Our university team plays doubles badminton in a robot contest on an indoor court. We need a badminton playing robot that one operator steers with a wireless gamepad; it does not have to see the shuttle.

1. Quantity: two robots a year.
2. Returns: 5 g shuttles, hit with our own rackets (660 mm long, 95 g, octagonal handle 25 mm across flats, head 250 x 204 mm). The rackets may not be drilled. Strings must be available at every point of a 600 mm width, and reach 1.1 m above the floor in part of it.
3. Racket heads meet the shuttle at 7 m/s or more, within 0.2 s of the command.
4. At least 60 strikes and 0.4 hours of play before refilling or recharging.
5. Serve: hold one shuttle (skirt 58 to 68 mm), release it on command, and swing a racket that we fit later to 10 m/s at its head within half a turn.
6. Three powered positions at the front for 0.14 kg tools of our choice, delivered empty.
7. Driving: 2.5 m/s and 2.5 m/s² both forwards and sideways, without turning first. All wheels stay on the floor over 10 mm mat joints. Ground clearance 20 mm. Wheels are guarded against fences and the partner robot, and come off with hand tools.
8. Contest limits: 25 kg, 24 V, 6 bar for any stored gas. Our chargers suit 12 V class packs.
9. Size in any pose, without the serve racket: 1,400 mm long, 1,050 mm wide, 1,550 mm high.
10. A stop control cuts the drives and takes the power out of all moving arms within 2 s.
11. Maker: a university workshop with saws, lathes, mills, welding, printers and hand assembly. Outside suppliers do sheet metal, castings, mouldings, machining, circuit boards and coatings.

---

**What the court asks**

Three needs set the layout: strings across 600 mm, a strike within 0.2 s, and sideways driving. I size the drives for the full 25 kg.

One racket on a carriage could cover the width, but it would have to arrive before it could swing, and nothing on board sees the shuttle. A fixed row only needs the operator to drive under the shuttle and press a button. Heads 204 mm wide cannot stand side by side without gaps, so I alternate two lengths on one hinge line: three short arms and two long ones, 122 mm apart. The butts sit 50 and 268 mm from the hinge, and the heads then pass 13 mm apart at any pair of angles. Together the strings cover 680 mm.

**Swinging a racket in a tenth of a second**

A long arm with its racket has an inertia of about 0.05 kg m² about the hinge. Its head centre is 803 mm out, so 7 m/s is 8.7 rad/s, or 1.9 J. I compare a gearmotor per racket with an air cylinder. A 50 W gearmotor with its driver weighs about 545 g and, at 19:1, peaks at 3.4 N m. A 16 mm cylinder with its valve weighs 295 g. At 4.5 bar it pushes 201 mm² x 0.45 MPa = 90 N. Its lever is 77 to 116 mm over the stroke, which gives 7.0 to 10.5 N m. Air wins.

The 160 mm stroke swings the arm from 60 degrees back to 27 forward. The shuttle is met 30 degrees back of upright. Left to run, the piston would hit its end cap, so a reed switch at 35 mm of stroke has the valve switched back and the air brakes the arm. By then the piston has done up to 90 N x 0.035 m = 3.2 J of work, against the 1.9 J needed. I estimate 8.2 to 8.6 m/s after 0.10 to 0.14 s, with the arm turning round at 16 degrees forward at worst. All of that is still to be tested. Nothing fences off the rackets' sweep, so how far people must stay away has to be settled with you before release.

The arms are channels folded from 1.21 mm stainless sheet. If a short arm's slotted section took the whole 10.5 N m, it would see about 100 MPa, against a yield of some 205. Bronze bushes run on 6 mm shoulder screws. Two formed bands clamp each handle, so the racket stays undrilled. The hinge beam is 19 mm square tube, and two knees meet it within 5 mm of the long arms' centres.

The three front positions use the same angles, pins and clevises with 12 mm cylinders. Their smallest lifting torque is 51 N x 31 mm = 1.6 N m, with the arm level. The 0.14 kg tool, 144 mm out, needs 0.2 N m to hold.

**Air for sixty strikes**

A full stroke out and back fills 60 cm³ at 5.5 bar absolute, or 0.33 bar litres. Eight 2 litre drink bottles, used from 6 bar down to the regulator's 4.5, give 16 x 1.5 = 24 bar litres, about 70 strikes. The bottles weigh 0.38 kg together; a steel tank of that volume weighs several kilograms. Six hang under the deck and one lies along each side. A drilled block joins the bottle line, hand valve, gauge, relief valve, drain and fill valve. Regulator and dump valve hang from a shelf ahead of the deck, out of the rackets' reach.

**Driving sideways on a real floor**

Steered wheels need four more motors and time to turn. Omni wheels set at 45 degrees need a skewed drive in each corner. Mecanum wheels keep all four axles parallel in a plain ladder frame, so I take those, 152 mm in diameter with fifteen rollers.

At 400 rpm, without load, the rim runs at 3.2 m/s, or 2.9 on an 11.1 V pack. Accelerating 25 kg at 3 m/s² needs 25 x 3 / 4 x 0.076 = 1.4 N m per wheel; the gearmotors peak at 3.4. I estimate that a wheel lifts at 4.4 m/s² sideways, so the drivers ramp at 3.

Four wheels on a rigid frame would lose contact at a mat joint, and a mecanum base then slews. The rear axle is therefore a rocker on two 608 bearings. Rubber buffers stop it at 3 degrees, which allows 33 mm of height difference across the 628 mm track.

Each wheel has its own 10 mm stainless shaft in two 6000 bearings, and a jaw coupling passes only torque to the gearbox. With half the robot's weight on one wheel, 123 N acts up to 50 mm outside the outer bearing's middle, because the contact point wanders 16 mm each way along a slanted roller. A sideways push of 38 N at the floor, half the robot's mass at 3 m/s², adds to that: 6.1 + 2.9 = 9.0 N m, or about 92 MPa on a 10 mm section, against a yield of some 205. Fatigue at the sharp shoulder beside the bearing has yet to be worked out.

The corner guards leave 650 mm of each side open, where the partner robot's corner could reach a wheel. A side rail of 19 mm square tube closes that gap. It is screwed to the slots in the guards' side flanges, 34 mm outside the wheels. At its middle it bears 568 mm³ x 170 MPa x 4 / 700 mm = 550 N before it yields; 12.7 mm tube would bear 220 N.

**Dropping and serving**

A mast on the right carries two notched fingers. Shut, they hold the skirt where it is 49 mm wide and stay 25 mm apart, which spares a finger but not a hand (ISO 13854 asks 100 mm), so safe loading has to be worked out. A 40 mm cylinder stroke opens them to pass 78 mm. Below, a gearmotor of the wheels' size, geared 5.2:1, turns a spindle with four M4 holes for the racket. Over half a turn, 1.0 N m gives 3.1 J. On a racket's 0.012 kg m² about its butt that is 23 rad/s, or 12 m/s at the head, before the mounting's own inertia.

The fingers are steel edges 1.07 m up and reach 163 mm beyond the right guard, which could hurt a bystander. A bow of 12.7 mm tube with foam pads surrounds them. It is bolted under the mast head once the moving finger is on, and stays 24 mm clear of the widest skirt. The moving finger opens to within 14 mm of the bow's front leg, with up to 51 N, and could pinch a hand there, so hands stay out of that gap while the air is on, and a guard must close it before release. It shuts about 35 degrees of the serve racket's turn, where the fingers alone shut 22, so half a turn stays free.

**Making two a year**

At this volume nothing earns a mould or a die. The frame is 6063 square tube, mostly 12.7 mm with a 1.5 mm wall, sawn and TIG welded. That size weighs 0.18 kg/m, under half of a slotted 20 mm profile. Bolts that cross a tube get sleeves, so that they don't crush it. Brackets, arms and guards are laser-cut and bent, which asks for one gauge per piece and a bend radius equal to it. Bearing and motor blocks are milled nylon; spacers, hubs and shafts are turned; trays are cut from phenolic laminate. Cylinders, valves, motors, drivers, couplings, rollers and bearings are bought.

**Power, wires and the stop**

Two 11.1 V, 5 Ah packs each feed a power board with a fuse and a relay per motor. One feeds the rear drives, the other the front and serve drives. A toggle switch and a mushroom button share one run line. Opening it drops the relays, brakes the motors and vents the cylinders through a throttle set to 1 s. Faster venting would rob a swinging arm of its braking air. The leads of four racket valves follow the rear rail in spiral wrap, and the rocker's leads have slack for its 3 degrees.

**Assembly and service**

Weld the main frame, and weld the nose and rocker ladders aside. Close the ladders round the motors, then put in each bearing block from outside. Lift in the rocker, then fit wheels, guards, side rails, trays, valves, arms, mast units, finger bow and bottles, and last the tubes and wires. To change a wheel, pull its plug, take out one M4 screw and slide the wheel 19 mm outward; its plates stay 1 mm inside the guard's inner edge. With the robot raised, the wheel then comes out below, inside the side rail; a rear one first moves 40 mm forward, so that its hub screws pass the guard.

**Check against the brief**

- Quantity: met; no piece needs a mould or die.
- Maker: met; your workshop saws, welds, turns and mills, and suppliers make the sheet metal and circuit boards.
- Width and height of strings: met, 680 mm, and about 1.26 m at the moment of contact.
- Undrilled rackets: met.
- 7 m/s within 0.2 s: to be tested; estimated 8.2 m/s and 0.14 s at worst.
- 60 strikes: not shown yet. The cylinders alone allow about 70 full strokes with one racket at a time; the whole row at once gets 14. The air for tubes, front arms and dropper comes off that; it has to be worked out, and the total confirmed.
- 0.4 hours: to be tested. It holds if the front pack averages under 12.5 A; at a steady 15 A it lasts 20 minutes, and would have to be a 6 Ah pack.
- Shuttle holding: met by geometry. Release: to be tested; the opening is wide enough, but only one finger moves, so the shuttle has to slip off the other. Serve at 10 m/s: to be tested with your racket.
- Front positions: three, met in torque at 0.14 kg; the stroke has to be timed for each tool, so that it stays off the end cushion.
- 2.5 m/s forwards and sideways: to be tested; 2.9 without load, and rolling friction takes some of it. On a pure diagonal only two wheels drive, and speed falls to about 2.1.
- 2.5 m/s²: met from rest, with the ramp at 3; to be tested near top speed, where the motors' torque runs out: their curve has to show 1.2 N m at 314 rpm, plus friction.
- Mat joints: met, 33 mm of travel. Ground clearance: met, 25.6 mm under the guards.
- Wheel removal: met. Wheel guards: met against a flat fence, and against a partner built like this robot: its guards stand 26 to 48 mm up, and the side rails, at 26 to 45 mm, stop them short of the wheels. A partner whose corners are all higher than that could pass over the rails, so its height has to be checked. How hard a knock the guards and rails take is to be tested.
- Mass: estimated at 19.6 to 21.6 kg as drawn; to be weighed with the tools, the serve racket and the parts still missing.
- 24 V: met, with 12 V class packs. 6 bar: not shown; the relief valve is set right at the limit, and its setting has to allow for its tolerance, which costs strikes.
- Size: met as drawn, about 1,270 x 977 x 1,382 mm; your front tools may reach 130 mm past their arms at most; the width is to be measured again with cover and bumpers.
- Stop within 2 s: to be tested; the throttle is set for 1 s.
- Gamepad: met, with a Bluetooth receiver on the deck.

Three weak spots remain. Drink bottles carry no pressure vessel certificate, so the first fill is done behind a shield. A later burst could still hurt someone: every bottle must pass a water test above 6 bar, and all need a cover that is proved to hold a burst. The side bottles stand 12 mm outside the guards. The side rails stand 7 mm further out, but only 45 mm up; a knock above them could still burst a bottle, so each needs a bumper outside it. On the right, the head of a serve racket that lies flat on its spindle passes 17 mm from the bottle, so cover, bumper and racket mount have to be worked out together. The finger bow overhangs the right guard by 216 mm, so the operator must mind that side; how well its 15 mm pads soften a knock is to be tested. Cover and bumpers share the 73 mm of width that the brief leaves. With the guard for the bow's gap, they also share 2.9 kg: the 3.4 kg left to the mass limit, less your three tools and the serve racket.

The model that follows still lacks the bottle cover, the bumpers and the guard for the bow's gap. All three hold up its release, and so do the water test, the safe loading of shuttles and the distance that people must keep from the rackets.

design.py (build123d, millimetres) builds the pieces and their assembly, and ends with product, the parts list, where each made piece names the folder of its shop programs. Its other words: bodies: what moves as one, the first standing still; joins: how the copies of a body hold; joints: a tree, each at 0 in the pose drawn; stops: copies that meet at the end of a range; loops: pins that close a linkage; rolls: how it runs on the floor; cables: drawn only; order: each copy with the way it comes from, and how far; show: about six seconds of the product at work; along: threaded on before the wire is fixed; yearly: how many are made in a year; spec: the ratings, loads, sizes and flows of such a product; drives: what moves each axis; tools: tool points with their payload. Part 1 of 4:

FILE: design.py
"""Badminton robot: five air-swung rackets, three front arms, a serve unit and a shuttle dropper on a mecanum base.

x runs across to the mast's side, y forward from the rear face, z up from the floor.
"""
import math
from collections import defaultdict

from build123d import *


# ---------------------------------------------------------------- stock
TUBE, BEAM = 12.7, 19.0  # square aluminium tubes
WALL = 1.5
HALF = TUBE / 2
THIN, SHEET, HEAVY, PLATE, THICK = 1.21, 1.52, 2.28, 3.04, 4.76  # sheet gauges; each is bent at a radius of its thickness
LAMINATE = 3.0
RIVET_D, RIVET_HOLE = 3.2, 3.3
STEEL_RIVET_D, STEEL_RIVET_HOLE = 4.0, 4.1  # where strikes and knocks go into the frame
CLEAR = {3: 3.4, 4: 4.5, 5: 5.5}  # clearance holes
G_EIGHTH = 9.728  # G1/8, ISO 228
PITCH = {3: 0.5, 4: 0.7, 5: 0.8, 6: 1.0, 8: 1.25, G_EIGHTH: 0.907}
CORE = {d: round(d - pitch, 1) for d, pitch in PITCH.items()}  # tapping drills
LEAD_IN = 0.4
EDGE_BREAK = 0.3  # on open tube ends and the racket arms' cut edges
SEAT_PRESS = {"aluminium": 0.012, "PA6": 0.08}  # bearings in their seats; each is also shut in both ways
JOURNAL_PRESS, SLIP_FIT = 0.008, 0.02  # bearings on their journals; shafts in hubs
SLEEVE_D, SLEEVE_PLAY, SLEEVE_L = {3: 5.0, 4: 6.0}, 0.2, {TUBE: 12.0, BEAM: 18.0}  # a sleeve keeps a bolt from crushing its tube

# ---------------------------------------------------------------- frame (centre lines)
AXLE_Z = 76.0
LOW_Z, UP_Z = AXLE_Z - 22, AXLE_Z + 22  # the two rails of every ladder
SILL_Z, LADDER_TOP = LOW_Z - HALF, UP_Z + HALF
RUNG = UP_Z - LOW_Z - TUBE
SIDE_X = 272.0
INSIDE_X, OUTSIDE_X = SIDE_X - HALF, SIDE_X + HALF
REAR_Y = HALF
REAR_GAP, FRONT_GAP = 20.0, 30.0  # from the frame's ladders to the rocker's
BOX = 130.0  # between the two ladders that carry a pair of drives
NEAR = 42.0  # from the nearer of them to the axle
ROCKER_Y = REAR_Y + REAR_GAP
WAIST_Y = ROCKER_Y + BOX + FRONT_GAP
FRONT_BOX_Y = 604.0
NOSE_Y = FRONT_BOX_Y + BOX
REAR_AXLE_Y, FRONT_AXLE_Y = ROCKER_Y + NEAR, NOSE_Y - NEAR
RUNG_X, SIDE_RUNG_Y = 113.0, (329.0, 461.0)
FENDER_Z = 166.0
BOARD_RAIL_X, BOARD_RAIL_Z, BOARD_RAIL_END, BOARD_TIE_Y = 82.0, 130.0, 215.0, 86.0
RAIL_Y, RAIL_Z, RAIL_END = BEAM / 2, 307.0, 310.0  # the rail that anchors the cylinders
RAIL_UNDER, RAIL_TOP = RAIL_Z - BEAM / 2, RAIL_Z + BEAM / 2
REAR_BRACE_X, REAR_BRACE_Z = 109.0, 132.0
SIDE_RAIL_Z, SIDE_BRACE_Y = 304.0, 268.0
DECK_Y, DECK_Z, DECK_FRONT_Y, DECK_LEFT = 428.0, 430.0, 635.0, -285.0
DECK_UNDER, DECK_TOP = DECK_Z - BEAM / 2, DECK_Z + BEAM / 2
JOIST_Z = DECK_TOP - HALF
CROSS_Z, KNEE_X, RIGHT_KNEE_X, LEFT_KNEE_Z = 291.0, 117.0, 240.0, 268.0
MID_BAR_Z, TOP_Z, TOP_FRONT_Y = 574.0, 728.0, 740.0
LOWER_STAY_Y, LOWER_STAY_Z, UPPER_STAY_Z, INNER_STAY_X = 459.0, 605.0, 622.0, 105.0
MAST_X, MAST_TOP_Z, MAST_BRACE_Z = 368.0, 1082.0, 950.0
MAST_FACE = MAST_X + HALF
MAST_HEAD_Y = (415.0, 725.0)
TRAY_STRIP_Y, TRAY_STRIP = (329.0, 435.0), (12.0, 4.0)

# ---------------------------------------------------------------- rocker pivots
BRG_608, BRG_6000, BRG_6802 = (8.0, 22.0, 7.0), (10.0, 26.0, 8.0), (15.0, 24.0, 5.0)  # bore, outside, width
HOUSING_W, HOUSING_H, HOUSING_T, HOUSING_BOLT_X, HOUSING_BORE, HOUSING_CORNER = 46.0, 56.0, 10.0, 16.0, 19.0, 2.0
PIVOT_BLOCK_W, PIVOT_SCREW_X = 30.0, 9.0
PIVOT_SPACER_D, PIVOT_NOSE_D, PIVOT_NOSE_L, PIVOT_SPACER_BORE = 18.0, 12.0, 4.0, 8.2
ROCKER_SCREW_L, ROCKER_THREAD = {"Rear": 40.0, "Front": 50.0}, 28.0
ROCKER_SWING = 3.0
BUFFER_D, BUFFER_H = 10.0, 14.7

# ---------------------------------------------------------------- wheel drives
MOTOR_D, GEARBOX_L, CAN_L, ENCODER_L = 36.0, 42.0, 52.0, 16.0  # as on the mast
MOTOR_PILOT, MOTOR_PCD, MOTOR_SHAFT, MOTOR_SHAFT_L, FLAT = 22.0, 28.0, 8.0, 22.0, 0.5
MOTOR_BLOCK_X, MOTOR_SINK, MOTOR_RECESS = 230.0, 7.0, MOTOR_D + 0.6
BLOCK_T, BLOCK_H, BLOCK_SCREW_Z, BLOCK_TAP, BLOCK_BORE = 12.0, 56.0, 8.0, 14.0, 22.0
BEARING_BLOCK_T, BLOCK_LAP, BLOCK_PLAY, LAP_BOLT_Z = 20.0, 6.0, 0.3, 7.0  # a flange at each end laps a corner post
WASHER = (4.3, 9.0, 0.8)  # ISO 7089 M4
MOTOR_FACE_X = MOTOR_BLOCK_X - BLOCK_T / 2
BEARING_FACE_X = OUTSIDE_X + BLOCK_LAP
COUPLING_D, COUPLING_L, COUPLING_HUB, COUPLING_X = 25.0, 30.0, 10.0, 232.5
SHAFT_COLLAR, SHAFT_IN, SHAFT_OUT, SHAFT_FLOAT, SHAFT_TAP = 14.0, 34.0, 19.0, 0.1, 12.0  # the wheel slides off inside its guard
CLIP, CLIP_GROOVE_W = (8.0, 16.0, 1.0), 1.05  # DIN 6799: groove, outside, thickness
KEY_W, KEY_L, KEY_SUNK, KEYWAY = 3.0, 14.0, 1.8, 1.4  # DIN 6885
DRIVER_L, DRIVER_W, DRIVER_H, DRIVER_HOLES = 104.0, 50.0, 22.0, 80.0

# ---------------------------------------------------------------- mecanum wheels
WHEEL_X, WHEEL_GAP = 314.0, 43.0  # between the plates
ROLLERS, ROLLER_D, ROLLER_END_D, ROLLER_L, ROLLER_PLAY, ROLLER_SLANT = 15, 18.0, 14.5, 44.0, 0.3, 45.0
ROLLER_R = AXLE_Z - ROLLER_D / 2
TOOTH_TIP, TAB_ROOT, GULLET, TAB_END_R = 72.0, 58.0, 54.0, 4.5
HUB_D, HUB_PILOT, HUB_PLAY, HUB_PCD, HUB_HOLES = 58.0, 22.0, 0.2, 47.0, 6
HUB_PIN_D, HUB_PIN_L = 6.0, 50.0  # two spring pins clock the plates to each other
HUB_RECESS, HUB_NIP, END_WASHER = 16.0, 0.5, (4.3, 15.0, 1.5)  # the end screw draws the hub against the shaft's collar
PLATE_HOLE_D, PLATE_HOLE_R = 3.5, 48.0  # under every third tooth
WHEEL_HALF = WHEEL_GAP / 2 + SHEET
AXLE_BOLT_L = 54.0

# ---------------------------------------------------------------- corner guards
GUARD_X, GUARD_W, GUARD_H = 371.0, 14.0, 22.0  # to bear a knock
GUARD_ROOT_X, GUARD_RIVET_X, GUARD_END_X = (150.0, 278.0), (160.0, 193.0, 226.0, 259.0), (291.0, 348.0)
GUARD_NECK_X = {"rear": 262.0, "front": 220.0}  # the long front neck is wider
GUARD_HEEL = 11.5  # from the sill's middle to the root's inner edge
GUARD_REACH = {"rear": 39.0, "front": 108.0}  # from the sill to the end flange
GUARD_SIDE, GUARD_SLOT, GUARD_SLOT_UP = (33.0, 111.0), (8.0, 4.5), 7.0
WHEEL_RAIL_X, WHEEL_RAIL_Z = GUARD_X + BEAM / 2, SILL_Z - GUARD_H + BEAM / 2  # a rail on each side, from guard to guard
WHEEL_RAIL_BOLT_Z, WHEEL_RAIL_KEY, WHEEL_RAIL_END = SILL_Z - GUARD_H + GUARD_SLOT_UP, 8.0, 16.0  # the screws' heads go in through the outer wall
WHEEL_RAIL_BOLT_Y = [y + s * (GUARD_SIDE[1] - GUARD_SIDE[0]) / 5
                     for y in (REAR_Y - GUARD_REACH["rear"] + sum(GUARD_SIDE) / 2, NOSE_Y + GUARD_REACH["front"] - sum(GUARD_SIDE) / 2) for s in (-1, 1)]

# ---------------------------------------------------------------- racket arms
RACKET_PITCH = 122.0
RACKET_X = [RACKET_PITCH * k for k in range(-2, 3)]
FULL_LEAN = 27.0  # forward of upright, with the rod right out; with it right in, a racket lies 60 back
RACKET_LEAN = [FULL_LEAN, 4.0, 4.0, 7.0, 6.0]
PIN_D, PIN_PLAY, PIN_HOLE, PIN_HEIGHT, PIN_L, EYE_PIN_L = 6.0, 0.04, 6.2, 14.0, 30.0, 20.0
ANGLE_W, ANGLE_FOOT, ANGLE_RIVETS = 15.0, 28.0, (12.0, 22.0)
ARM_W, ARM_WEB, ARM_TAIL, ARM_LUG_R, ARM_LIP = 22.0, 8.0, 8.0, 7.5, 6.0  # web: from the hinge line to the channel's back
ARM_GAP, EYE_GAP = 25.4, 15.4  # between the angles of a pair
CRANK, CRANK_BACK = 116.0, 10.0
BUSH_D, BUSH_PRESS, BUSH_BORE, BUSH_L, BUSH_CHAMFER = 8.0, 0.05, 6.03, 24.8, 0.3  # the press closes the bore by 0.02
CLEVIS_REACH, CLEVIS_W = 20.0, 13.0
BUTT = {"short": 50.0, "long": 268.0, "front": 32.0}  # from the hinge to the racket's butt; the heads pass 13 apart
ARM_OVER = 127.0  # from the butt to the arm's end
DEEP_END, DEEP_RAMP = 292.0, 16.0  # where the long arm's deep flanges end
RELIEF_Z, RELIEF_DEPTH, RELIEF_RAMP = (92.0, 100.0), 2.0, 4.0  # in those flanges, for the clevis at the stroke's end
LONG_SLOTS = [(22.0, 90.0), (136.0, 176.0), (184.0, 226.0), (234.0, 282.0)]
CLAMP_AT = {"wide": 112.0, "narrow": 24.0}  # from the butt
CLAMP_W = {"wide": 20.0, "narrow": 12.0}
CLAMP_SCREWS = {"wide": (-5.0, 5.0), "narrow": (0.0,)}
CLAMP_GAP, CLAMP_EAR, CLAMP_BOLT = 3.0, 15.0, 9.0
STUD_D, STUD_L = 3.0, 8.0  # clinched into the clamps, flush inside
GRIP_AF, GRIP_L, CONE_L, SHAFT_D, HEAD_FROM = 25.0, 160.0, 45.0, 7.0, 410.0
HEAD_L, HEAD_W, HEAD_RIM, HEAD_DEPTH = 250.0, 204.0, 6.0, 10.0
MAINS, CROSSES, STRING = 20, 23, 0.9
RACKET_Y = ARM_WEB + THIN + GRIP_AF / 2
FRONT_X, FRONT_CRANK = (-200.0, 0.0, 200.0), 40.0

# ---------------------------------------------------------------- cylinders (ISO 6432 ends), from the rear eye's centre
ROD_D, ROD_THREAD, EYE_W, EYE_D, NOSE_D, NOSE_L = 6.0, 16.0, 12.0, 15.0, 16.0, 15.0
CAP_FROM, TUBE_FROM, CAP_L, PORT_IN = 9.0, 22.0, 12.0, 6.0
LONG_CYL = dict(bore=16.0, tube=18.0, cap=20.0, tube_to=244.0, stroke=160.0)
SHORT_CYL = dict(bore=12.0, tube=14.0, cap=20.0, tube_to=81.0, stroke=40.0)
STORE_BAR, BAR = 6.0, 4.5  # in the bottles, and behind the regulator
ROD_PAST = 8.5  # the rod's end stands this far inside its clevis
TUBE_TIE_AT = 105.0
REED, REED_AT = (6.0, 5.0, 24.0), 93.0  # under each long barrel, where its piston's magnet passes at 35 of the stroke

# ---------------------------------------------------------------- air
AIR_TUBE = 6.0
FITTING_H, TEE_H, TEE_L = 15.5, 13.0, 32.0
VALVE_L, VALVE_W, VALVE_H, VALVE_PORTS, VALVE_EXHAUSTS, VALVE_HOLES = 55.0, 18.0, 27.0, 16.0, 38.0, 26.0
COIL_L = {"Valve": 42.0, "Short valve": 22.0}
REAR_VALVE_X, REAR_VALVE_Y, REAR_VALVE_Z = {1: -220.0, 2: -171.0, 3: -58.0, 5: 180.0}, 58.0, 298.0  # by racket; the fourth's is on the side rail
VALVE_PLATE_L, VALVE_PLATE_H, VALVE_PLATE_EDGE = 60.0, 25.0, 7.0
SIDE_VALVE_Y, SIDE_VALVE_Z = 160.0, 317.0
MID_VALVE_X, TOP_VALVE_X, MAST_VALVE_Z = -60.0, (40.0, 185.0), 992.0
BOTTLE_D, BOTTLE_L, BOTTLE_WALL, NECK_D, CAP_H, CAP_TOP = 105.0, 325.0, 0.4, 28.0, 16.0, 1.5  # 2 L, PCO 1881 neck
BOTTLE_R = BOTTLE_D / 2
SIDE_BOTTLE_Y, SIDE_BOTTLE_Z, SIDE_TIE_Y = 72.0, SIDE_RAIL_Z - HALF, 222.0
STACK_Y, STACK_SPREAD = 560.0, 70.0
STACK_TOP_Z = JOIST_Z - HALF - BOTTLE_R
STACK_LOW_Z = STACK_TOP_Z - math.sqrt(BOTTLE_D ** 2 - STACK_SPREAD ** 2)
STACK_BASE_X = (-328.0, 380.0)
STRAP_X, STRAP_W, STRAP_T = (-240.0, -125.0, 205.0, 312.0), 15.0, 1.0
MANIFOLD_L, MANIFOLD_W, MANIFOLD_H, MANIFOLD_BORE_Y, MANIFOLD_SCREW = 70.0, 30.0, 20.0, -1.0, (27.0, 10.0)
OUTLET_X, GAUGE_X, DRAIN_X, RELIEF_X = -16.0, 5.0, 14.0, 23.0
MANIFOLD_AT, MANIFOLD_TAP = (160.0, 577.0), 8.0
SHELF_X, SHELF_Y, SHELF_LINE = (-180.0, 80.0), (DECK_FRONT_Y + BEAM / 2, 700.0), 675.0  # ahead of the deck, out of the rackets' reach
REGULATOR_X, DUMP_X, BUTTON_X, PANEL_PLAY = 50.0, -45.0, -150.0, 0.5  # along the shelf
REGULATOR, REGULATOR_NECK, DUMP_VALVE, DUMP_SCREWS, PORT_DROP = (40.0, 36.0, 32.0), 30.0, (35.0, 30.0, 40.0), 20.0, 15.0
BUTTON_D, BUTTON_NECK, BUTTON_TAGS = 40.0, 22.0, 38.0

# ---------------------------------------------------------------- serve unit and dropper
SERVE_Y, SERVE_Z, SERVE_ARMS, SERVE_END = 399.0, 806.5, 73.0, 478.0
SERVE_FLANGE_X, SERVE_FLANGE_H, SERVE_NOSE_R, SERVE_RIVET_X = 438.5, 56.0, 19.0, (450.0, 471.0)
SERVE_BACK_Y = DECK_Y - HALF - SHEET
SERVE_BLOCK_X, SERVE_BLOCK_H, SERVE_BLOCK_W, SERVE_BOLTS = 464.0, 58.0, 39.0, 42.0
SPINDLE_X, SPINDLE_SET, SPINDLE_COLLAR, DISC_D, DISC_W, DISC_T, DISC_PCD, DISC_BORE = 444.0, 9.0, (17.0, 4.0), 42.0, 31.0, 10.0, 28.0, 6.0
SERVE_FLOAT = 0.3  # the motor lines up with the spindle's bearing before its screws are tightened
MAGNET, MAGNET_SEAT, HOME_D, HOME_L, HOME_GAP = (3.0, 1.0), (3.1, 1.2), 5.0, 25.0, 1.5  # the spindle's home mark and its sensor
GUIDE_Z, GUIDE_L, GUIDE_W, GUIDE_FOOT, GUIDE_RIVETS = 902.0, 105.0, 16.0, 36.0, (16.0, 29.0)
DROP_X, DROP_Y, DROP_Z = 393.0, 456.0, MAST_TOP_Z + 11  # the dropper cylinder's rear eye; a socket fits over its nose nut
NOSE_PLATE_Y = DROP_Y + SHORT_CYL["tube_to"] + CAP_L
DROP_TAB_Y = 608.0
SHUTTLE_X, SHUTTLE_Y = 502.0, 606.0
JAW_GAP, NOTCH_R, NOTCH_DEEP = 25.0, 26.0, 12.0  # shut, the jaws spare a hand and hold the skirt at 49; open, they pass 78 (a skirt is 58 to 68)
FINGER_ROOT_X, FINGER_ROOT_W, JAW_X, JAW_BACK, FINGER_W = 358.0, 34.0, (472.0, 534.0), 49.0, 26.0
FINGER_RIVET_Y = (537.0, 557.0)
FINGER_UNDER = MAST_TOP_Z - HALF - PLATE  # to bear a knock
SLIDER_W, SLIDER_L, SLIDER_ROOF, SLIDER_BOLTS, SLIDER_PLAY = 32.0, 24.0, 6.0, 23.0, 0.3
BOW_X, BOW_Y, BOW_Z, BOW_PAD = 566.0, (512.0, 715.0), MAST_TOP_Z - TUBE, (107.0, 20.0, 15.0)  # round the fingers, under the mast head

# ---------------------------------------------------------------- trays and boards
DECK_PLATE_Y, DECK_RIVET_Y, MIDDLE_RIVET_Y = (482.0, 606.0), (560.0, 596.0), (494.0, 596.0)  # the outer rivets stand where the stays leave room for a riveter
DECK_FACE = DECK_TOP + LAMINATE
BOARD_TRAY_Y, BOARD_TRAY_RIVET_Y = (98.0, 212.0), (110.0, 200.0)
BATTERY_TRAY_W, BATTERY_TRAY_Y, BATTERY_TRAY_SCREW_X = 130.0, (318.0, 480.0), 58.0
BATTERY, BATTERY_X, BATTERY_Y, BATTERY_STRAP_Y = (50.0, 145.0, 25.0), 25.0, 400.0, (355.0, 455.0)
SOCKET, SOCKET_X, SOCKET_SCREWS, SOCKET_FOOT = (26.0, 30.0, 14.0), 95.0, 36.0, 2.0  # a fused socket for each pack
PCB, SPACER_H = 1.6, 6.0
CONTROL_BOARD, CONTROL_HOLES = (110.0, 80.0), (100.0, 70.0)
CONTROL_AT = [(0.0, 155.0), (-130.0, 544.0)]  # in the rear bay, on the deck
CONTROL_PLUGS = {"supply": (-32.0, -33.0), "link": (14.0, 33.0), "radio": (32.0, 33.0), **{f"valve {k + 1}": (12.0 * k - 10, -33.0) for k in range(5)},
                 **{f"reed {k + 1}": (9.0 * k + 2, 20.0) for k in range(5)},
                 "rear right": (48.0, -15.0), "rear left": (-48.0, -15.0), "front right": (48.0, 15.0), "front left": (-48.0, 15.0)}
POWER_BOARD, POWER_HOLES, POWER_Z, POWER_AT = (76.0, 56.0), 48.0, 146.0, (15.0, 544.0)  # one on the centre post, one on the deck
POWER_PLUGS = {"battery": (-26.0, -22.5), **{name: (25.0, 13.6 * k) for k, name in enumerate(("left", "right", "serve"), -1)},
               "button": (10.0, -23.8), "switch": (20.0, -23.8), "run": (30.0, -23.8), "logic": (30.0, 23.4)}
RADIO, RADIO_AT = (37.0, 16.0, 4.0), (-26.0, 592.0)
WRAP_D, WRAP_WALL, WRAP_PITCH, WRAP_TURNS, LOOM_Z = 10.0, 0.8, 12.0, 7, 303.0
WRAP_X, LOOM_TIE_X = (184.0, 70.0, -20.0, -136.0), (205.0, 83.0, 40.0, -75.0)
BEAM_TIE_X, BEAM_TUBE_DROP, MAST_TIE_Z, HOSE_TIE_Z = (-183.0, -61.0, 183.0), 4.0, (590.0, 680.0), (520.0, 660.0)
DECK_DRIVER_AT, SWITCH_AT = (312.0, 544.0), (355.0, 590.0)

X, Y, Z = Vector(1, 0, 0), Vector(0, 1, 0), Vector(0, 0, 1)
ON_BASE = (Align.CENTER, Align.CENTER, Align.MIN)
HANGING = (Align.CENTER, Align.CENTER, Align.MAX)


def sin(degrees):
    return math.sin(math.radians(degrees))


def cos(degrees):
    return math.cos(math.radians(degrees))


# ---------------------------------------------------------------- the racket linkage
HINGE = Vector(0, DECK_Y, DECK_TOP + PIN_HEIGHT)
ANCHOR = Vector(0, RAIL_Y, RAIL_TOP + PIN_HEIGHT)
FRONT_HINGE = Vector(0, TOP_FRONT_Y, TOP_Z - HALF - PIN_HEIGHT)
FRONT_ANCHOR = Vector(0, DECK_FRONT_Y, MID_BAR_Z + BEAM / 2 + PIN_HEIGHT)
FRONT_PIN = FRONT_HINGE + Vector(0, FRONT_CRANK, -CRANK_BACK)


def rod_pin(lean):
    """Where the rod meets a racket arm that leans so far forward."""
    return HINGE + Vector(0, -CRANK_BACK, CRANK).rotate(Axis.X, -lean)


LONG_CYL["span"] = (rod_pin(FULL_LEAN) - ANCHOR).length  # pin to pin, extended
SHORT_CYL["span"] = (FRONT_PIN - FRONT_ANCHOR).length


# ================================================================ modelling helpers
def frame_at(origin, z_dir=Z, x_dir=None):
    """A place: its origin, where its z points, and where its x points."""
    z_dir = Vector(z_dir).normalized()
    return Location(Plane(origin=origin, z_dir=z_dir, x_dir=x_dir or (X if abs(z_dir.X) < 0.9 else Y)))


def turned(*outline):
    """Revolves an outline of (radius, z) about z."""
    with BuildSketch(Plane.XZ) as half:
        Polygon(*outline, align=None)
    revolve(half.sketch, Axis.Z)


def bore(mouth, into, d, depth, point=False):
    """Drills from mouth; with point, the hole ends in the drill's cone."""
    with Locations(frame_at(mouth, into)):
        Cylinder(d / 2, depth, align=ON_BASE, mode=Mode.SUBTRACT)
        if point:
            with Locations((0, 0, depth)):
                Cone(d / 2, 0, 0.3 * d, align=ON_BASE, mode=Mode.SUBTRACT)


def tapped(mouth, into, d, depth):
    """A blind tapped hole: the thread, and the core hole that runs three pitches on."""
    bore(mouth, into, d, depth)
    bore(mouth, into, CORE[d], depth + 3 * PITCH[d], point=True)


def hexagon(across_flats, z0, z1, rotation=0):
    with BuildSketch(Plane.XY.offset(z0)) as section:
        RegularPolygon(across_flats / 2, 6, major_radius=False, rotation=rotation)
    extrude(section.sketch, z1 - z0)


def fold(edge, width, angle, t):
    """Bends sheet of thickness t at a radius of t, and gives the plane of the flange.

    edge: x along the bend, y on along the flat, z to the inside of the bend; the metal lies under it."""
    axis = Axis(edge.origin + edge.z_dir * t, edge.x_dir)
    with BuildSketch(Plane(edge.origin - edge.z_dir * t / 2, edge.x_dir, edge.y_dir)) as section:
        Rectangle(width, t)
    revolve(section.sketch, axis, angle)
    normal = edge.z_dir.rotate(Axis((0, 0, 0), edge.x_dir), angle)
    return Plane(axis.position - normal * t, edge.x_dir, normal)


def flat(plane, width, length, t):
    """A plain flange on from a bend; gives the edge at its end."""
    with BuildSketch(plane) as flange:
        Rectangle(width, length, align=(Align.CENTER, Align.MIN))
    extrude(flange.sketch, -t)
    return Plane(plane.origin + plane.y_dir * length, plane.x_dir, plane.z_dir)


def other_side(edge, t):
    """The same edge, for a bend the other way."""
    return Plane(edge.origin - edge.z_dir * t, -edge.x_dir, -edge.z_dir)


def eared(plane, width, reach, t, hole):
    """A flange with a round end about a hole that lies reach from the bend."""
    with BuildSketch(plane) as flange:
        Rectangle(width, reach, align=(Align.CENTER, Align.MIN))
        with Locations((0, reach)):
            Circle(width / 2)
            Circle(hole / 2, mode=Mode.SUBTRACT)
    extrude(flange.sketch, -t)


def cut_edges(part, t):
    """The edges of a sheet piece's outline and slots, on both sides; round holes are left out."""
    narrow = part.faces().filter_by(lambda face: 2 * face.area < t * sum(edge.length for edge in face.edges()))
    skin = set((part.faces() - narrow).edges())
    return [edge for edge in narrow.edges() if edge in skin and not edge.is_closed]


# ================================================================ frame tubes
class Member:
    """A square tube from a to b, both on its centre line. ends: the normals of the faces that a slanted tube is mitred to.

    holes: (point on the centre line, direction, diameter) through the near wall, where its first copy stands.
    open_at: the ends, "a" and "b", that no weld shuts; their edges are broken inside and out."""

    def __init__(self, a, b, size=TUBE, ends=None, holes=(), open_at=""):
        self.a, self.b, self.size, self.holes, self.open_at = Vector(a), Vector(b), size, holes, open_at
        along = (self.b - self.a).normalized()
        self.length = round((self.b - self.a).length, 2)
        across = (ends[0] - along * ends[0].dot(along)).normalized() if ends else None
        self.place = frame_at(self.a, along, across)
        self.mitres = [math.degrees(math.atan(-n.dot(across) / n.dot(along))) for n in ends] if ends else [0, 0]


def square_tube(member):
    local = Plane(member.place)
    with BuildPart() as tube:
        with BuildSketch(Plane.XY.offset(-BEAM)):
            Rectangle(member.size, member.size)
            Rectangle(member.size - 2 * WALL, member.size - 2 * WALL, mode=Mode.SUBTRACT)
        extrude(amount=member.length + 2 * BEAM)
        for z, mitre, keep in zip((0, member.length), member.mitres, (Keep.TOP, Keep.BOTTOM)):
            split(bisect_by=Plane((0, 0, z), z_dir=(-sin(mitre), 0, cos(mitre))), keep=keep)
        for end in member.open_at:
            chamfer(tube.edges().group_by(Axis.Z)[0 if end == "a" else -1], EDGE_BREAK)
        for point, into, d in member.holes:
            mouth = local.to_local_coords(Vector(point) - into * member.size / 2)
            way = local.to_local_coords(local.origin + into)
            bore(mouth, way, d, 2 * WALL)
    return tube.part


def across(y, z, x0=-INSIDE_X, x1=INSIDE_X, **more):
    return Member((x0, y, z), (x1, y, z), **more)


def along(x, z, y0, y1, **more):
    return Member((x, y0, z), (x, y1, z), **more)


def upright(x, y, z0, z1, **more):
    return Member((x, y, z0), (x, y, z1), **more)


def rivet_holes(points, into, d=RIVET_HOLE):
    return [(point, into, d) for point in points]


def sleeved_holes(points, into, d=3):
    """For bolts that hold something to the near wall, with sleeves through the far one."""
    return [hole for point in points for hole in ((point, into, CLEAR[d]), (point, -into, SLEEVE_D[d] + SLEEVE_PLAY))]


def angle_holes(xs, gap, y, z, into):
    """Rivet holes for a pair of pivot angles at each x."""
    return rivet_holes([(x + s * (gap / 2 + r), y, z) for x in xs for s in (-1, 1) for r in ANGLE_RIVETS], into, STEEL_RIVET_HOLE)


def housing_holes(z):
    return sleeved_holes([(s * HOUSING_BOLT_X, REAR_Y, z) for s in (-1, 1)], Y, 4)


def guard_holes(y):
    return rivet_holes([(s * x, y, LOW_Z) for s in (-1, 1) for x in GUARD_RIVET_X], Z, STEEL_RIVET_HOLE)


def block_holes(x, z, into):
    return sleeved_holes([(x, FRONT_BOX_Y, AXLE_Z + s * z) for s in (-1, 1)], into, 4)


def valve_holes(centre, way, into):
    return sleeved_holes([Vector(centre) + way * s * VALVE_HOLES / 2 for s in (-1, 1)], into)


MEMBERS = {
    "Cross rail": across(FRONT_BOX_Y, LOW_Z),
    "Rocker rail": across(ROCKER_Y, LOW_Z, holes=sleeved_holes([(s * PIVOT_SCREW_X, ROCKER_Y, LOW_Z) for s in (-1, 1)], -Z, 4)),
    "Pivot rail": across(REAR_Y, UP_Z, holes=housing_holes(UP_Z)),
    "Rear sill": across(REAR_Y, LOW_Z, holes=housing_holes(LOW_Z) + guard_holes(REAR_Y)),
    "Front sill": across(NOSE_Y, LOW_Z, holes=guard_holes(NOSE_Y)),
    "Side rail": along(SIDE_X, LOW_Z, WAIST_Y + HALF, FRONT_BOX_Y - HALF),
    "Rung": upright(RUNG_X, REAR_Y, LOW_Z + HALF, UP_Z - HALF),
    "Block rung": upright(MOTOR_BLOCK_X, FRONT_BOX_Y, LOW_Z + HALF, UP_Z - HALF, holes=block_holes(MOTOR_BLOCK_X, BLOCK_SCREW_Z, -Y)),
    "Corner post": upright(SIDE_X, FRONT_BOX_Y, SILL_Z, LADDER_TOP, open_at="ab", holes=block_holes(SIDE_X, LAP_BOLT_Z, -X)),
    "Rear post": upright(SIDE_X, REAR_Y, SILL_Z, RAIL_UNDER, open_at="a"),
    "Waist post": upright(SIDE_X, WAIST_Y, SILL_Z, SIDE_RAIL_Z - HALF, open_at="a"),
    "Centre post": upright(0, REAR_Y, LADDER_TOP, RAIL_UNDER, holes=sleeved_holes([(0, REAR_Y, POWER_Z + s * POWER_HOLES / 2) for s in (-1, 1)], Y)),
    "Rear brace": Member((INSIDE_X, REAR_Y, REAR_BRACE_Z), (REAR_BRACE_X, REAR_Y, RAIL_UNDER), ends=(X, Z)),
    "Fender bar": along(SIDE_X, FENDER_Z, REAR_Y + HALF, WAIST_Y - HALF),
    "Stub": upright(BOARD_RAIL_X, REAR_Y, LADDER_TOP, BOARD_RAIL_Z - HALF),
    "Board rail": along(BOARD_RAIL_X, BOARD_RAIL_Z, 0, BOARD_RAIL_END, open_at="ab", holes=rivet_holes([(BOARD_RAIL_X, y, BOARD_RAIL_Z) for y in BOARD_TRAY_RIVET_Y], -Z)),
    "Board tie": across(BOARD_TIE_Y, BOARD_RAIL_Z, HALF - BOARD_RAIL_X, BOARD_RAIL_X - HALF),
    "Anchor rail": across(RAIL_Y, RAIL_Z, -RAIL_END, RAIL_END, size=BEAM, open_at="ab", holes=angle_holes(RACKET_X, EYE_GAP, RAIL_Y, RAIL_Z, -Z)),
    "Deck post": upright(SIDE_X, DECK_Y, LADDER_TOP, DECK_UNDER),
    "Bottle rail": along(SIDE_X, SIDE_RAIL_Z, BEAM, DECK_Y - HALF),
    "Side brace": Member((SIDE_X, SIDE_BRACE_Y, SIDE_RAIL_Z + HALF), (SIDE_X, DECK_Y - BEAM / 2, DECK_Z), ends=(Z, Y)),
    "Hinge beam": across(DECK_Y, DECK_Z, DECK_LEFT, MAST_X - HALF, size=BEAM, open_at="a", holes=angle_holes(RACKET_X, ARM_GAP, DECK_Y, DECK_Z, -Z)),
    "Hanger": upright(0, DECK_Y, CROSS_Z - HALF, DECK_UNDER, open_at="a"),
    "Cross tube": across(DECK_Y, CROSS_Z, HALF, INSIDE_X),
    "Mast strut": across(DECK_Y, CROSS_Z, OUTSIDE_X, MAST_X - HALF),
    "Right knee": Member((RIGHT_KNEE_X, DECK_Y, CROSS_Z + HALF), (KNEE_X, DECK_Y, DECK_UNDER), ends=(Z, Z)),
    "Left knee": Member((-INSIDE_X, DECK_Y, LEFT_KNEE_Z), (-KNEE_X, DECK_Y, DECK_UNDER), ends=(X, Z)),
    "Mast": upright(MAST_X, DECK_Y, CROSS_Z - HALF, MAST_TOP_Z - HALF, open_at="a", holes=valve_holes((MAST_X, DECK_Y, MAST_VALVE_Z), Z, -X)
                    + rivet_holes([(MAST_X, DECK_Y, GUIDE_Z + r) for r in GUIDE_RIVETS], -X)),
    "Joist": along(SIDE_X, JOIST_Z, DECK_Y + BEAM / 2, DECK_FRONT_Y - BEAM / 2, holes=rivet_holes([(SIDE_X, y, JOIST_Z) for y in DECK_RIVET_Y], -Z)),
    "Middle joist": along(0, JOIST_Z, DECK_Y + BEAM / 2, DECK_FRONT_Y - BEAM / 2, holes=rivet_holes([(0, y, JOIST_Z) for y in MIDDLE_RIVET_Y], -Z)),
    "Mast link": along(MAST_X, JOIST_Z, DECK_Y + HALF, DECK_FRONT_Y - HALF),
    "Front beam": across(DECK_FRONT_Y, DECK_Z, -OUTSIDE_X, MAST_X - HALF, size=BEAM, open_at="a"),
    "Front post": upright(MAST_X, DECK_FRONT_Y, DECK_UNDER, TOP_Z + HALF, open_at="ab"),
    "Upper post": upright(SIDE_X, DECK_FRONT_Y, DECK_TOP, TOP_Z - HALF),
    "Mid bar": across(DECK_FRONT_Y, MID_BAR_Z, size=BEAM, holes=angle_holes(FRONT_X, EYE_GAP, DECK_FRONT_Y, MID_BAR_Z, -Z)
                      + valve_holes((MID_VALVE_X, DECK_FRONT_Y, MID_BAR_Z), X, Y)),
    "Top bar": across(DECK_FRONT_Y, TOP_Z, -OUTSIDE_X, MAST_X - HALF, open_at="a", holes=[h for x in TOP_VALVE_X for h in valve_holes((x, DECK_FRONT_Y, TOP_Z), X, -Y)]),
    "Top link": along(SIDE_X, TOP_Z, DECK_FRONT_Y + HALF, TOP_FRONT_Y - HALF),
    "Front bar": across(TOP_FRONT_Y, TOP_Z, -OUTSIDE_X, OUTSIDE_X, open_at="ab", holes=angle_holes(FRONT_X, ARM_GAP, TOP_FRONT_Y, TOP_Z, Z)),
    "Lower stay": Member((SIDE_X, LOWER_STAY_Y, DECK_TOP), (SIDE_X, DECK_FRONT_Y - HALF, LOWER_STAY_Z), ends=(Z, Y)),
    "Upper stay": Member((SIDE_X, DECK_FRONT_Y + HALF, UPPER_STAY_Z), (SIDE_X, TOP_FRONT_Y - 3, TOP_Z - HALF), ends=(Y, Z)),
    "Inner stay": Member((INNER_STAY_X, DECK_FRONT_Y, MID_BAR_Z + BEAM / 2), (INNER_STAY_X, TOP_FRONT_Y, TOP_Z - HALF), ends=(Z, Z)),
    "Mast brace": Member((MAST_X, DECK_FRONT_Y - 3, TOP_Z + HALF), (MAST_X, DECK_Y + HALF, MAST_BRACE_Z), ends=(Z, Y)),
    "Serve arm": across(DECK_Y, SERVE_Z - SERVE_ARMS / 2, MAST_FACE, SERVE_END, open_at="b", holes=rivet_holes([(x, DECK_Y, SERVE_Z - SERVE_ARMS / 2) for x in SERVE_RIVET_X], Y)),
    "Mast head": along(MAST_X, MAST_TOP_Z, *MAST_HEAD_Y, open_at="ab", holes=rivet_holes([(MAST_X, y, MAST_TOP_Z) for y in FINGER_RIVET_Y], Z)
                       + sleeved_holes([(MAST_X, y, MAST_TOP_Z) for y in BOW_Y], Z, 4)),
    "Bow leg": across(BOW_Y[0], BOW_Z, MAST_X - HALF, BOW_X - HALF, open_at="a", holes=sleeved_holes([(MAST_X, BOW_Y[0], BOW_Z)], -Z, 4)),
    "Bow bar": along(BOW_X, BOW_Z, BOW_Y[0] - HALF, BOW_Y[1] + HALF, open_at="ab"),
    "Wheel rail": along(WHEEL_RAIL_X, WHEEL_RAIL_Z, WHEEL_RAIL_BOLT_Y[0] - WHEEL_RAIL_END, WHEEL_RAIL_BOLT_Y[-1] + WHEEL_RAIL_END, size=BEAM, open_at="ab",
                        holes=[((WHEEL_RAIL_X, y, WHEEL_RAIL_BOLT_Z), into, d) for y in WHEEL_RAIL_BOLT_Y for into, d in ((X, CLEAR[4]), (-X, WHEEL_RAIL_KEY))]),
}


def make_cross_rail():
    return square_tube(MEMBERS["Cross rail"])


def make_rocker_rail():
    return square_tube(MEMBERS["Rocker rail"])


def make_pivot_rail():
    return square_tube(MEMBERS["Pivot rail"])


def make_rear_sill():
    return square_tube(MEMBERS["Rear sill"])


def make_front_sill():
    return square_tube(MEMBERS["Front sill"])


def make_side_rail():
    return square_tube(MEMBERS["Side rail"])


def make_rung():
    return square_tube(MEMBERS["Rung"])


def make_block_rung():
    return square_tube(MEMBERS["Block rung"])


def make_corner_post():
    return square_tube(MEMBERS["Corner post"])


def make_rear_post():
    return square_tube(MEMBERS["Rear post"])


def make_waist_post():
    return square_tube(MEMBERS["Waist post"])


def make_centre_post():
    return square_tube(MEMBERS["Centre post"])


def make_rear_brace():
    return square_tube(MEMBERS["Rear brace"])


def make_fender_bar():
    return square_tube(MEMBERS["Fender bar"])


def make_stub():
    return square_tube(MEMBERS["Stub"])


def make_board_rail():
    return square_tube(MEMBERS["Board rail"])


def make_board_tie():
    return square_tube(MEMBERS["Board tie"])


def make_anchor_rail():
    return square_tube(MEMBERS["Anchor rail"])


def make_deck_post():
    return square_tube(MEMBERS["Deck post"])


def make_bottle_rail():
    return square_tube(MEMBERS["Bottle rail"])


def make_side_brace():
    return square_tube(MEMBERS["Side brace"])


def make_hinge_beam():
    return square_tube(MEMBERS["Hinge beam"])


def make_hanger():
    return square_tube(MEMBERS["Hanger"])


def make_cross_tube():
    return square_tube(MEMBERS["Cross tube"])


def make_mast_strut():
    return square_tube(MEMBERS["Mast strut"])


def make_right_knee():
    return square_tube(MEMBERS["Right knee"])


def make_left_knee():
    return square_tube(MEMBERS["Left knee"])


def make_mast():
    return square_tube(MEMBERS["Mast"])


def make_joist():
    return square_tube(MEMBERS["Joist"])


def make_middle_joist():
    return square_tube(MEMBERS["Middle joist"])


def make_mast_link():
    return square_tube(MEMBERS["Mast link"])


def make_front_beam():
    return square_tube(MEMBERS["Front beam"])


def make_front_post():
    return square_tube(MEMBERS["Front post"])


def make_upper_post():
    return square_tube(MEMBERS["Upper post"])


def make_mid_bar():
    return square_tube(MEMBERS["Mid bar"])


def make_top_bar():
    return square_tube(MEMBERS["Top bar"])


def make_top_link():
    return square_tube(MEMBERS["Top link"])


def make_front_bar():
    return square_tube(MEMBERS["Front bar"])


def make_lower_stay():
    return square_tube(MEMBERS["Lower stay"])


def make_upper_stay():
    return square_tube(MEMBERS["Upper stay"])


def make_inner_stay():
    return square_tube(MEMBERS["Inner stay"])


def make_mast_brace():
    return square_tube(MEMBERS["Mast brace"])


def make_serve_arm():
    return square_tube(MEMBERS["Serve arm"])


def make_mast_head():
    return square_tube(MEMBERS["Mast head"])


def make_bow_leg():
    return square_tube(MEMBERS["Bow leg"])


def make_bow_bar():
    return square_tube(MEMBERS["Bow bar"])


def make_wheel_rail():
    return square_tube(MEMBERS["Wheel rail"])


SOCKET_SCREW_X = [side * SOCKET_X + s * SOCKET_SCREWS / 2 for side in (-1, 1) for s in (-1, 1)]
STRIP_HOLES = [-BATTERY_TRAY_SCREW_X, BATTERY_TRAY_SCREW_X, *SOCKET_SCREW_X]


def make_tray_strip():
    """Flat bar between the side ladders, along z."""
    with BuildPart() as strip:
        Box(*TRAY_STRIP, 2 * INSIDE_X, align=ON_BASE)
        for x in STRIP_HOLES:
            bore((0, TRAY_STRIP[1] / 2, INSIDE_X + x), -Y, CLEAR[3], TRAY_STRIP[1])
    return strip.part


def make_valve_plate():
    """Its origin lies between the valve's two screws."""
    with BuildPart() as plate:
        with BuildSketch():
            with Locations((BEAM - REAR_VALVE_Y, -VALVE_PLATE_EDGE)):
                Rectangle(VALVE_PLATE_L, VALVE_PLATE_H, align=(Align.MIN, Align.MIN))
            with GridLocations(VALVE_HOLES, 0, 2, 1):
                Circle(CLEAR[3] / 2, mode=Mode.SUBTRACT)
        extrude(amount=PLATE)
    return plate.part


def make_nose_plate():
    """Holds the dropper's cylinder by its M16 nose."""
    reach = DROP_X - MAST_FACE
    with BuildPart() as plate:
        with BuildSketch() as outline:
            Rectangle(2 * reach, 2 * (DROP_Z - MAST_TOP_Z + HALF))
            fillet(outline.vertices().group_by(Axis.X)[-1], 2)
            Circle(NOSE_D / 2 + 0.15, mode=Mode.SUBTRACT)
        extrude(amount=THICK)
    return plate.part


def make_front_shelf():
    """Carries the regulator, the dump valve and the stop button; in the robot's x, from their line."""
    (x0, x1), (y0, y1) = SHELF_X, SHELF_Y
    with BuildPart() as shelf:
        with BuildSketch() as outline:
            with Locations((x0, y0 - SHELF_LINE)):
                Rectangle(x1 - x0, y1 - y0, align=(Align.MIN, Align.MIN))
            fillet(outline.vertices().group_by(Axis.Y)[-1], 10)
            for x, neck in ((REGULATOR_X, REGULATOR_NECK), (BUTTON_X, BUTTON_NECK)):
                with Locations((x, 0)):
                    Circle((neck + PANEL_PLAY) / 2, mode=Mode.SUBTRACT)
            with Locations((DUMP_X, 0)):
                with GridLocations(0, DUMP_SCREWS, 1, 2):
                    Circle(CLEAR[3] / 2, mode=Mode.SUBTRACT)
        extrude(amount=PLATE)
    return shelf.part


# ================================================================ guards
def guard(side, end):
    """A corner guard; its origin is under the middle of its sill. side: 1 right, -1 left."""
    out, reach, bend = (-1 if end == "rear" else 1), GUARD_REACH[end], 2 * PLATE
    (r0, r1), (e0, e1), (s0, s1) = GUARD_ROOT_X, GUARD_END_X, GUARD_SIDE
    edge_x, edge_y = GUARD_X - bend, reach - bend
    inner_x, inner_y = GUARD_X - GUARD_W, reach - GUARD_W
    outline = [(r0, -GUARD_HEEL), (r0, HALF), (GUARD_NECK_X[end], HALF), (e0 - 2, edge_y), (e1 + 2, edge_y), (edge_x, reach - s0 + 2), (edge_x, reach - s1),
               (inner_x, reach - s1), (inner_x, reach - s0 - 2), (e1 - 4, inner_y), (e0 + 12, inner_y), (r1 + 6, HALF), (r1, -GUARD_HEEL)]
    flanges = [((side * (e0 + e1) / 2, out * edge_y), Y * out, e1 - e0), ((side * edge_x, out * (reach - (s0 + s1) / 2)), X * side, s1 - s0)]
    with BuildPart() as part:
        with BuildSketch(Plane.XY.offset(-PLATE)):
            Polygon(*[(side * x, out * y) for x, y in outline][::-side * out], align=None)
            with Locations(*[(side * x, 0) for x in GUARD_RIVET_X]):
                Circle(STEEL_RIVET_HOLE / 2, mode=Mode.SUBTRACT)
        extrude(amount=PLATE)
        for middle, way, width in flanges:
            face = fold(Plane((*middle, -PLATE), way.cross(-Z), -Z), width, 90, PLATE)
            with BuildSketch(face) as flange:
                Rectangle(width, GUARD_H - bend, align=(Align.CENTER, Align.MIN))
                fillet(flange.vertices().group_by(Axis.Y)[-1], 3)
                with Locations(*[(s * width / 5, GUARD_H - bend - GUARD_SLOT_UP) for s in (-1, 1)]):
                    SlotOverall(*GUARD_SLOT, mode=Mode.SUBTRACT)
            extrude(amount=-PLATE)
    return part.part


def make_rear_right_guard():
    return guard(1, "rear")


def make_rear_left_guard():
    return guard(-1, "rear")


def make_front_right_guard():
    return guard(1, "front")


def make_front_left_guard():
    return guard(-1, "front")


# ================================================================ rocker pivots
def bearing_seat(top, bearing, shoulder, material="PA6"):
    """A seat for a ball bearing in the face at z = top, with a through hole under it."""
    r = (bearing[1] - SEAT_PRESS[material]) / 2
    with Locations((0, 0, top)):
        CounterBoreHole(shoulder / 2, r, bearing[2])
        Cone(r, r + LEAD_IN, LEAD_IN, align=HANGING, mode=Mode.SUBTRACT)


def make_pivot_housing():
    with BuildPart() as housing:
        with BuildSketch():
            RectangleRounded(HOUSING_W, HOUSING_H, HOUSING_CORNER)
            with GridLocations(2 * HOUSING_BOLT_X, UP_Z - LOW_Z, 2, 2):
                Circle(CLEAR[4] / 2, mode=Mode.SUBTRACT)
        extrude(amount=HOUSING_T)
        bearing_seat(HOUSING_T, BRG_608, HOUSING_BORE, "aluminium")
    return housing.part


PIVOT_THREADS = [((a * PIVOT_SCREW_X, 0, b * RUNG / 2), Z * -b) for a in (-1, 1) for b in (-1, 1)]
PIVOT_TAP = 13.0


def make_pivot_block():
    """Flat bar that is screwed between a rocker ladder's rails, tapped M8 for the pivot."""
    with BuildPart() as block:
        Box(PIVOT_BLOCK_W, TUBE, RUNG)
        bore((0, -HALF, 0), Y, BRG_608[0], TUBE)
        for mouth, into in PIVOT_THREADS:
            bore(mouth, into, CORE[4], RUNG / 2)
            bore(mouth, into, 4, PIVOT_TAP)
    return block.part


def pivot_spacer(gap):
    """Its screw clamps it between the pivot block and the bearing's inner ring, so that it, not the screw, is the axle. It is faced to suit the welded frame."""
    r, nose, inside, c = PIVOT_SPACER_D / 2, PIVOT_NOSE_D / 2, PIVOT_SPACER_BORE / 2, LEAD_IN
    end = gap + HOUSING_T - BRG_608[2]
    shoulder = end - PIVOT_NOSE_L
    with BuildPart() as spacer:
        turned((inside, 0), (r - c, 0), (r, c), (r, shoulder - c), (r - c, shoulder), (nose, shoulder), (nose, end), (inside + c, end), (inside, end - c))
    return spacer.part


def make_rear_pivot_spacer():
    return pivot_spacer(REAR_GAP)


def make_front_pivot_spacer():
    return pivot_spacer(FRONT_GAP)


# ================================================================ wheel drives
BLOCK_ENDS = (HALF - NEAR, BOX - NEAR - HALF)  # from the axle; the motor blocks space their two ladders
BLOCK_MIDDLE = sum(BLOCK_ENDS) / 2
BLOCK_THREADS = [((x, s * BLOCK_SCREW_Z, BLOCK_T / 2), way) for x, way in zip(BLOCK_ENDS, (X, -X)) for s in (-1, 1)]

DRIVER_THREADS = [((BLOCK_MIDDLE + k * DRIVER_HOLES / 2, s * BLOCK_H / 2, BLOCK_T / 2), Y * -s) for k in (-1, 1) for s in (-1, 1)]
DRIVER_TAP = 9.0
MOTOR_SCREWS = [(MOTOR_PCD / 2 * cos(a), MOTOR_PCD / 2 * sin(a)) for a in range(45, 360, 90)]
LAP_SHOULDERS = (BLOCK_ENDS[0] + BLOCK_PLAY, BLOCK_ENDS[1])
LAP_BOLTS = [(x, s * LAP_BOLT_Z) for x in (-NEAR, BOX - NEAR) for s in (-1, 1)]


def make_bearing_block():
    """Two bearings carry the wheel by themselves, with a web between them; z runs inward from the flanges' outer face."""
    with BuildPart() as block:
        with Locations((BLOCK_MIDDLE, 0, 0)):
            Box(BOX + TUBE, BLOCK_H, BLOCK_LAP, align=ON_BASE)
        with Locations((sum(LAP_SHOULDERS) / 2, 0, 0)):
            Box(LAP_SHOULDERS[1] - LAP_SHOULDERS[0], BLOCK_H, BEARING_BLOCK_T, align=ON_BASE)
        for face in (Location(), frame_at((0, 0, BEARING_BLOCK_T), -Z)):
            with Locations(face):
                bearing_seat(BEARING_BLOCK_T, BRG_6000, BLOCK_BORE)
        for x, y in LAP_BOLTS:
            bore((x, y, 0), Z, CLEAR[4], BLOCK_LAP)
    return block.part


def make_motor_block():
    """The motor is screwed to its top face; the recess takes the screws' heads and the coupling's end."""
    with BuildPart() as block:
        with Locations((BLOCK_MIDDLE, 0, 0)):
            Box(BLOCK_ENDS[1] - BLOCK_ENDS[0], BLOCK_H, BLOCK_T, align=ON_BASE)
        for mouth, into in BLOCK_THREADS:
            tapped(mouth, into, 4, BLOCK_TAP)
        bore((0, 0, 0), Z, MOTOR_RECESS, MOTOR_SINK)
        bore((0, 0, 0), Z, MOTOR_PILOT, BLOCK_T)
        for x, y in MOTOR_SCREWS:
            bore((x, y, 0), Z, CLEAR[3], BLOCK_T)
        for mouth, into in DRIVER_THREADS:  # on both long sides, so that one block serves all four wheels
            tapped(mouth, into, 3, DRIVER_TAP)
    return block.part


SHAFT_SEAT = WHEEL_X - WHEEL_HALF - BEARING_FACE_X  # length of the collar between bearing and hub
CLIP_AT = -BEARING_BLOCK_T - SHAFT_FLOAT  # the groove's near wall
KEY_AT, KEY_FLOOR = SHAFT_SEAT + SHAFT_OUT / 2, BRG_6000[0] / 2 - KEY_SUNK


def key_outline():
    with BuildSketch(Plane((KEY_FLOOR, 0, KEY_AT), Z, X)) as outline:
        SlotOverall(KEY_L, KEY_W)
    return outline.sketch


def make_wheel_shaft():
    """z = 0 is the shoulder that bears on the outer bearing; a clip holds it behind the inner one."""
    r, collar, c, end = (BRG_6000[0] - SLIP_FIT) / 2, SHAFT_COLLAR / 2, LEAD_IN, SHAFT_SEAT + SHAFT_OUT
    journal, groove, wall = (BRG_6000[0] + JOURNAL_PRESS) / 2, CLIP[0] / 2, CLIP_AT - CLIP_GROOVE_W
    with BuildPart() as shaft:
        turned((0, -SHAFT_IN), (r - c, -SHAFT_IN), (r, c - SHAFT_IN), (r, wall), (groove, wall), (groove, CLIP_AT), (r, CLIP_AT), (journal, CLIP_AT + c), (journal, 0), (collar, 0),
               (collar, SHAFT_SEAT), (r, SHAFT_SEAT), (r, end - c), (r - c, end), (0, end))
        extrude(key_outline(), KEY_W, mode=Mode.SUBTRACT)
        tapped((0, 0, end), -Z, 4, SHAFT_TAP)
    return shaft.part


# ================================================================ wheels
HUB_BOLTS = [(HUB_PCD / 2 * cos(a), HUB_PCD / 2 * sin(a)) for a in range(30, 360, 360 // HUB_HOLES)]
HUB_PINS, HUB_SCREWS = HUB_BOLTS[::3], HUB_BOLTS[1::3]
HUB_FLOOR = SHAFT_OUT + HUB_NIP - WHEEL_HALF


def make_wheel_hub():
    """Solid between the plates, so that the bolts clamp on metal."""
    r, pilot, inside, recess, c = HUB_D / 2, (HUB_PILOT - HUB_PLAY) / 2, BRG_6000[0] / 2, HUB_RECESS / 2, LEAD_IN
    face = WHEEL_GAP / 2
    half = [(r, face), (pilot, face), (pilot, WHEEL_HALF - c), (pilot - c, WHEEL_HALF)]
    with BuildPart() as hub:
        turned(*half, (recess, WHEEL_HALF), (recess, HUB_FLOOR), (inside, HUB_FLOOR), (inside, c - WHEEL_HALF), (inside + c, -WHEEL_HALF), *[(x, -z) for x, z in half[::-1]])
        Box(inside + KEYWAY, KEY_W, 2 * WHEEL_HALF, align=(Align.MIN, Align.CENTER, Align.CENTER), mode=Mode.SUBTRACT)
        for x, y in HUB_BOLTS:
            bore((x, y, -face), Z, HUB_PIN_D, WHEEL_GAP)
    return hub.part


def wheel_plate(hand):
    """A toothed plate as it lies on the wheel; each tooth has a tab bent square to its roller."""
    seat, face = ROLLER_L / 2 + ROLLER_PLAY, WHEEL_GAP / 2
    corner = (seat - face * cos(ROLLER_SLANT)) / sin(ROLLER_SLANT)  # where the planes of plate and tab cross
    set_back = SHEET * math.tan(math.radians(ROLLER_SLANT / 2))
    root = corner - set_back
    reach = face * sin(ROLLER_SLANT) - corner * cos(ROLLER_SLANT) - set_back
    tooth = [(TOOTH_TIP, root - 4), (TOOTH_TIP, root), (TAB_ROOT, root), (TAB_ROOT, root - 1.5), (GULLET, root - 1.5)]
    turns = [360 / ROLLERS * k * hand for k in range(ROLLERS)]
    middle, width = (TOOTH_TIP + TAB_ROOT) / 2, TOOTH_TIP - TAB_ROOT
    with BuildPart() as plate:
        with BuildSketch(Plane.XY.offset(face)):
            Polygon(*[Vector(x, y * hand).rotate(Axis.Z, turn) for turn in turns for x, y in tooth][::hand], align=None)
            Circle(HUB_PILOT / 2, mode=Mode.SUBTRACT)
            for place in HUB_BOLTS:
                with Locations(place):
                    Circle((CLEAR[5] if place in HUB_SCREWS else HUB_PIN_D) / 2, mode=Mode.SUBTRACT)
            with PolarLocations(PLATE_HOLE_R, ROLLERS // 3):
                Circle(PLATE_HOLE_D / 2, mode=Mode.SUBTRACT)
        extrude(amount=SHEET)
        for turn in turns:
            edge = Plane(Vector(middle, root * hand, face).rotate(Axis.Z, turn), (X * -hand).rotate(Axis.Z, turn), -Z)
            eye = (-hand * (ROLLER_R - middle), reach)
            with BuildSketch(fold(edge, width, ROLLER_SLANT, SHEET)):
                Polygon((-width / 2, 0), (width / 2, 0), (eye[0] + TAB_END_R, reach), (eye[0] - TAB_END_R, reach), align=None)
                with Locations(eye):
                    Circle(TAB_END_R)
                    Circle(3.2 / 2, mode=Mode.SUBTRACT)
            extrude(amount=-SHEET)
    return plate.part


def make_right_hand_wheel_plate():
    return wheel_plate(1)


def make_left_hand_wheel_plate():
    return wheel_plate(-1)


# ================================================================ racket arms
def make_pivot_angle():
    """The upright leg's outer face is x = 0, the foot runs to +x. Its eye is reamed after bending, and a pair is riveted on with a pin through both."""
    bend = 2 * HEAVY
    with BuildPart() as angle:
        with BuildSketch() as foot:
            with Locations((bend, 0)):
                Rectangle(ANGLE_FOOT - bend, ANGLE_W, align=(Align.MIN, Align.CENTER))
            fillet(foot.vertices().group_by(Axis.X)[-1], 2)
            with Locations(*[(x, 0) for x in ANGLE_RIVETS]):
                Circle(STEEL_RIVET_HOLE / 2, mode=Mode.SUBTRACT)
        extrude(amount=HEAVY)
        eared(fold(Plane((bend, 0, HEAVY), Y, Z), ANGLE_W, 90, HEAVY), ANGLE_W, PIN_HEIGHT - bend, HEAVY, PIN_D)
    return angle.part
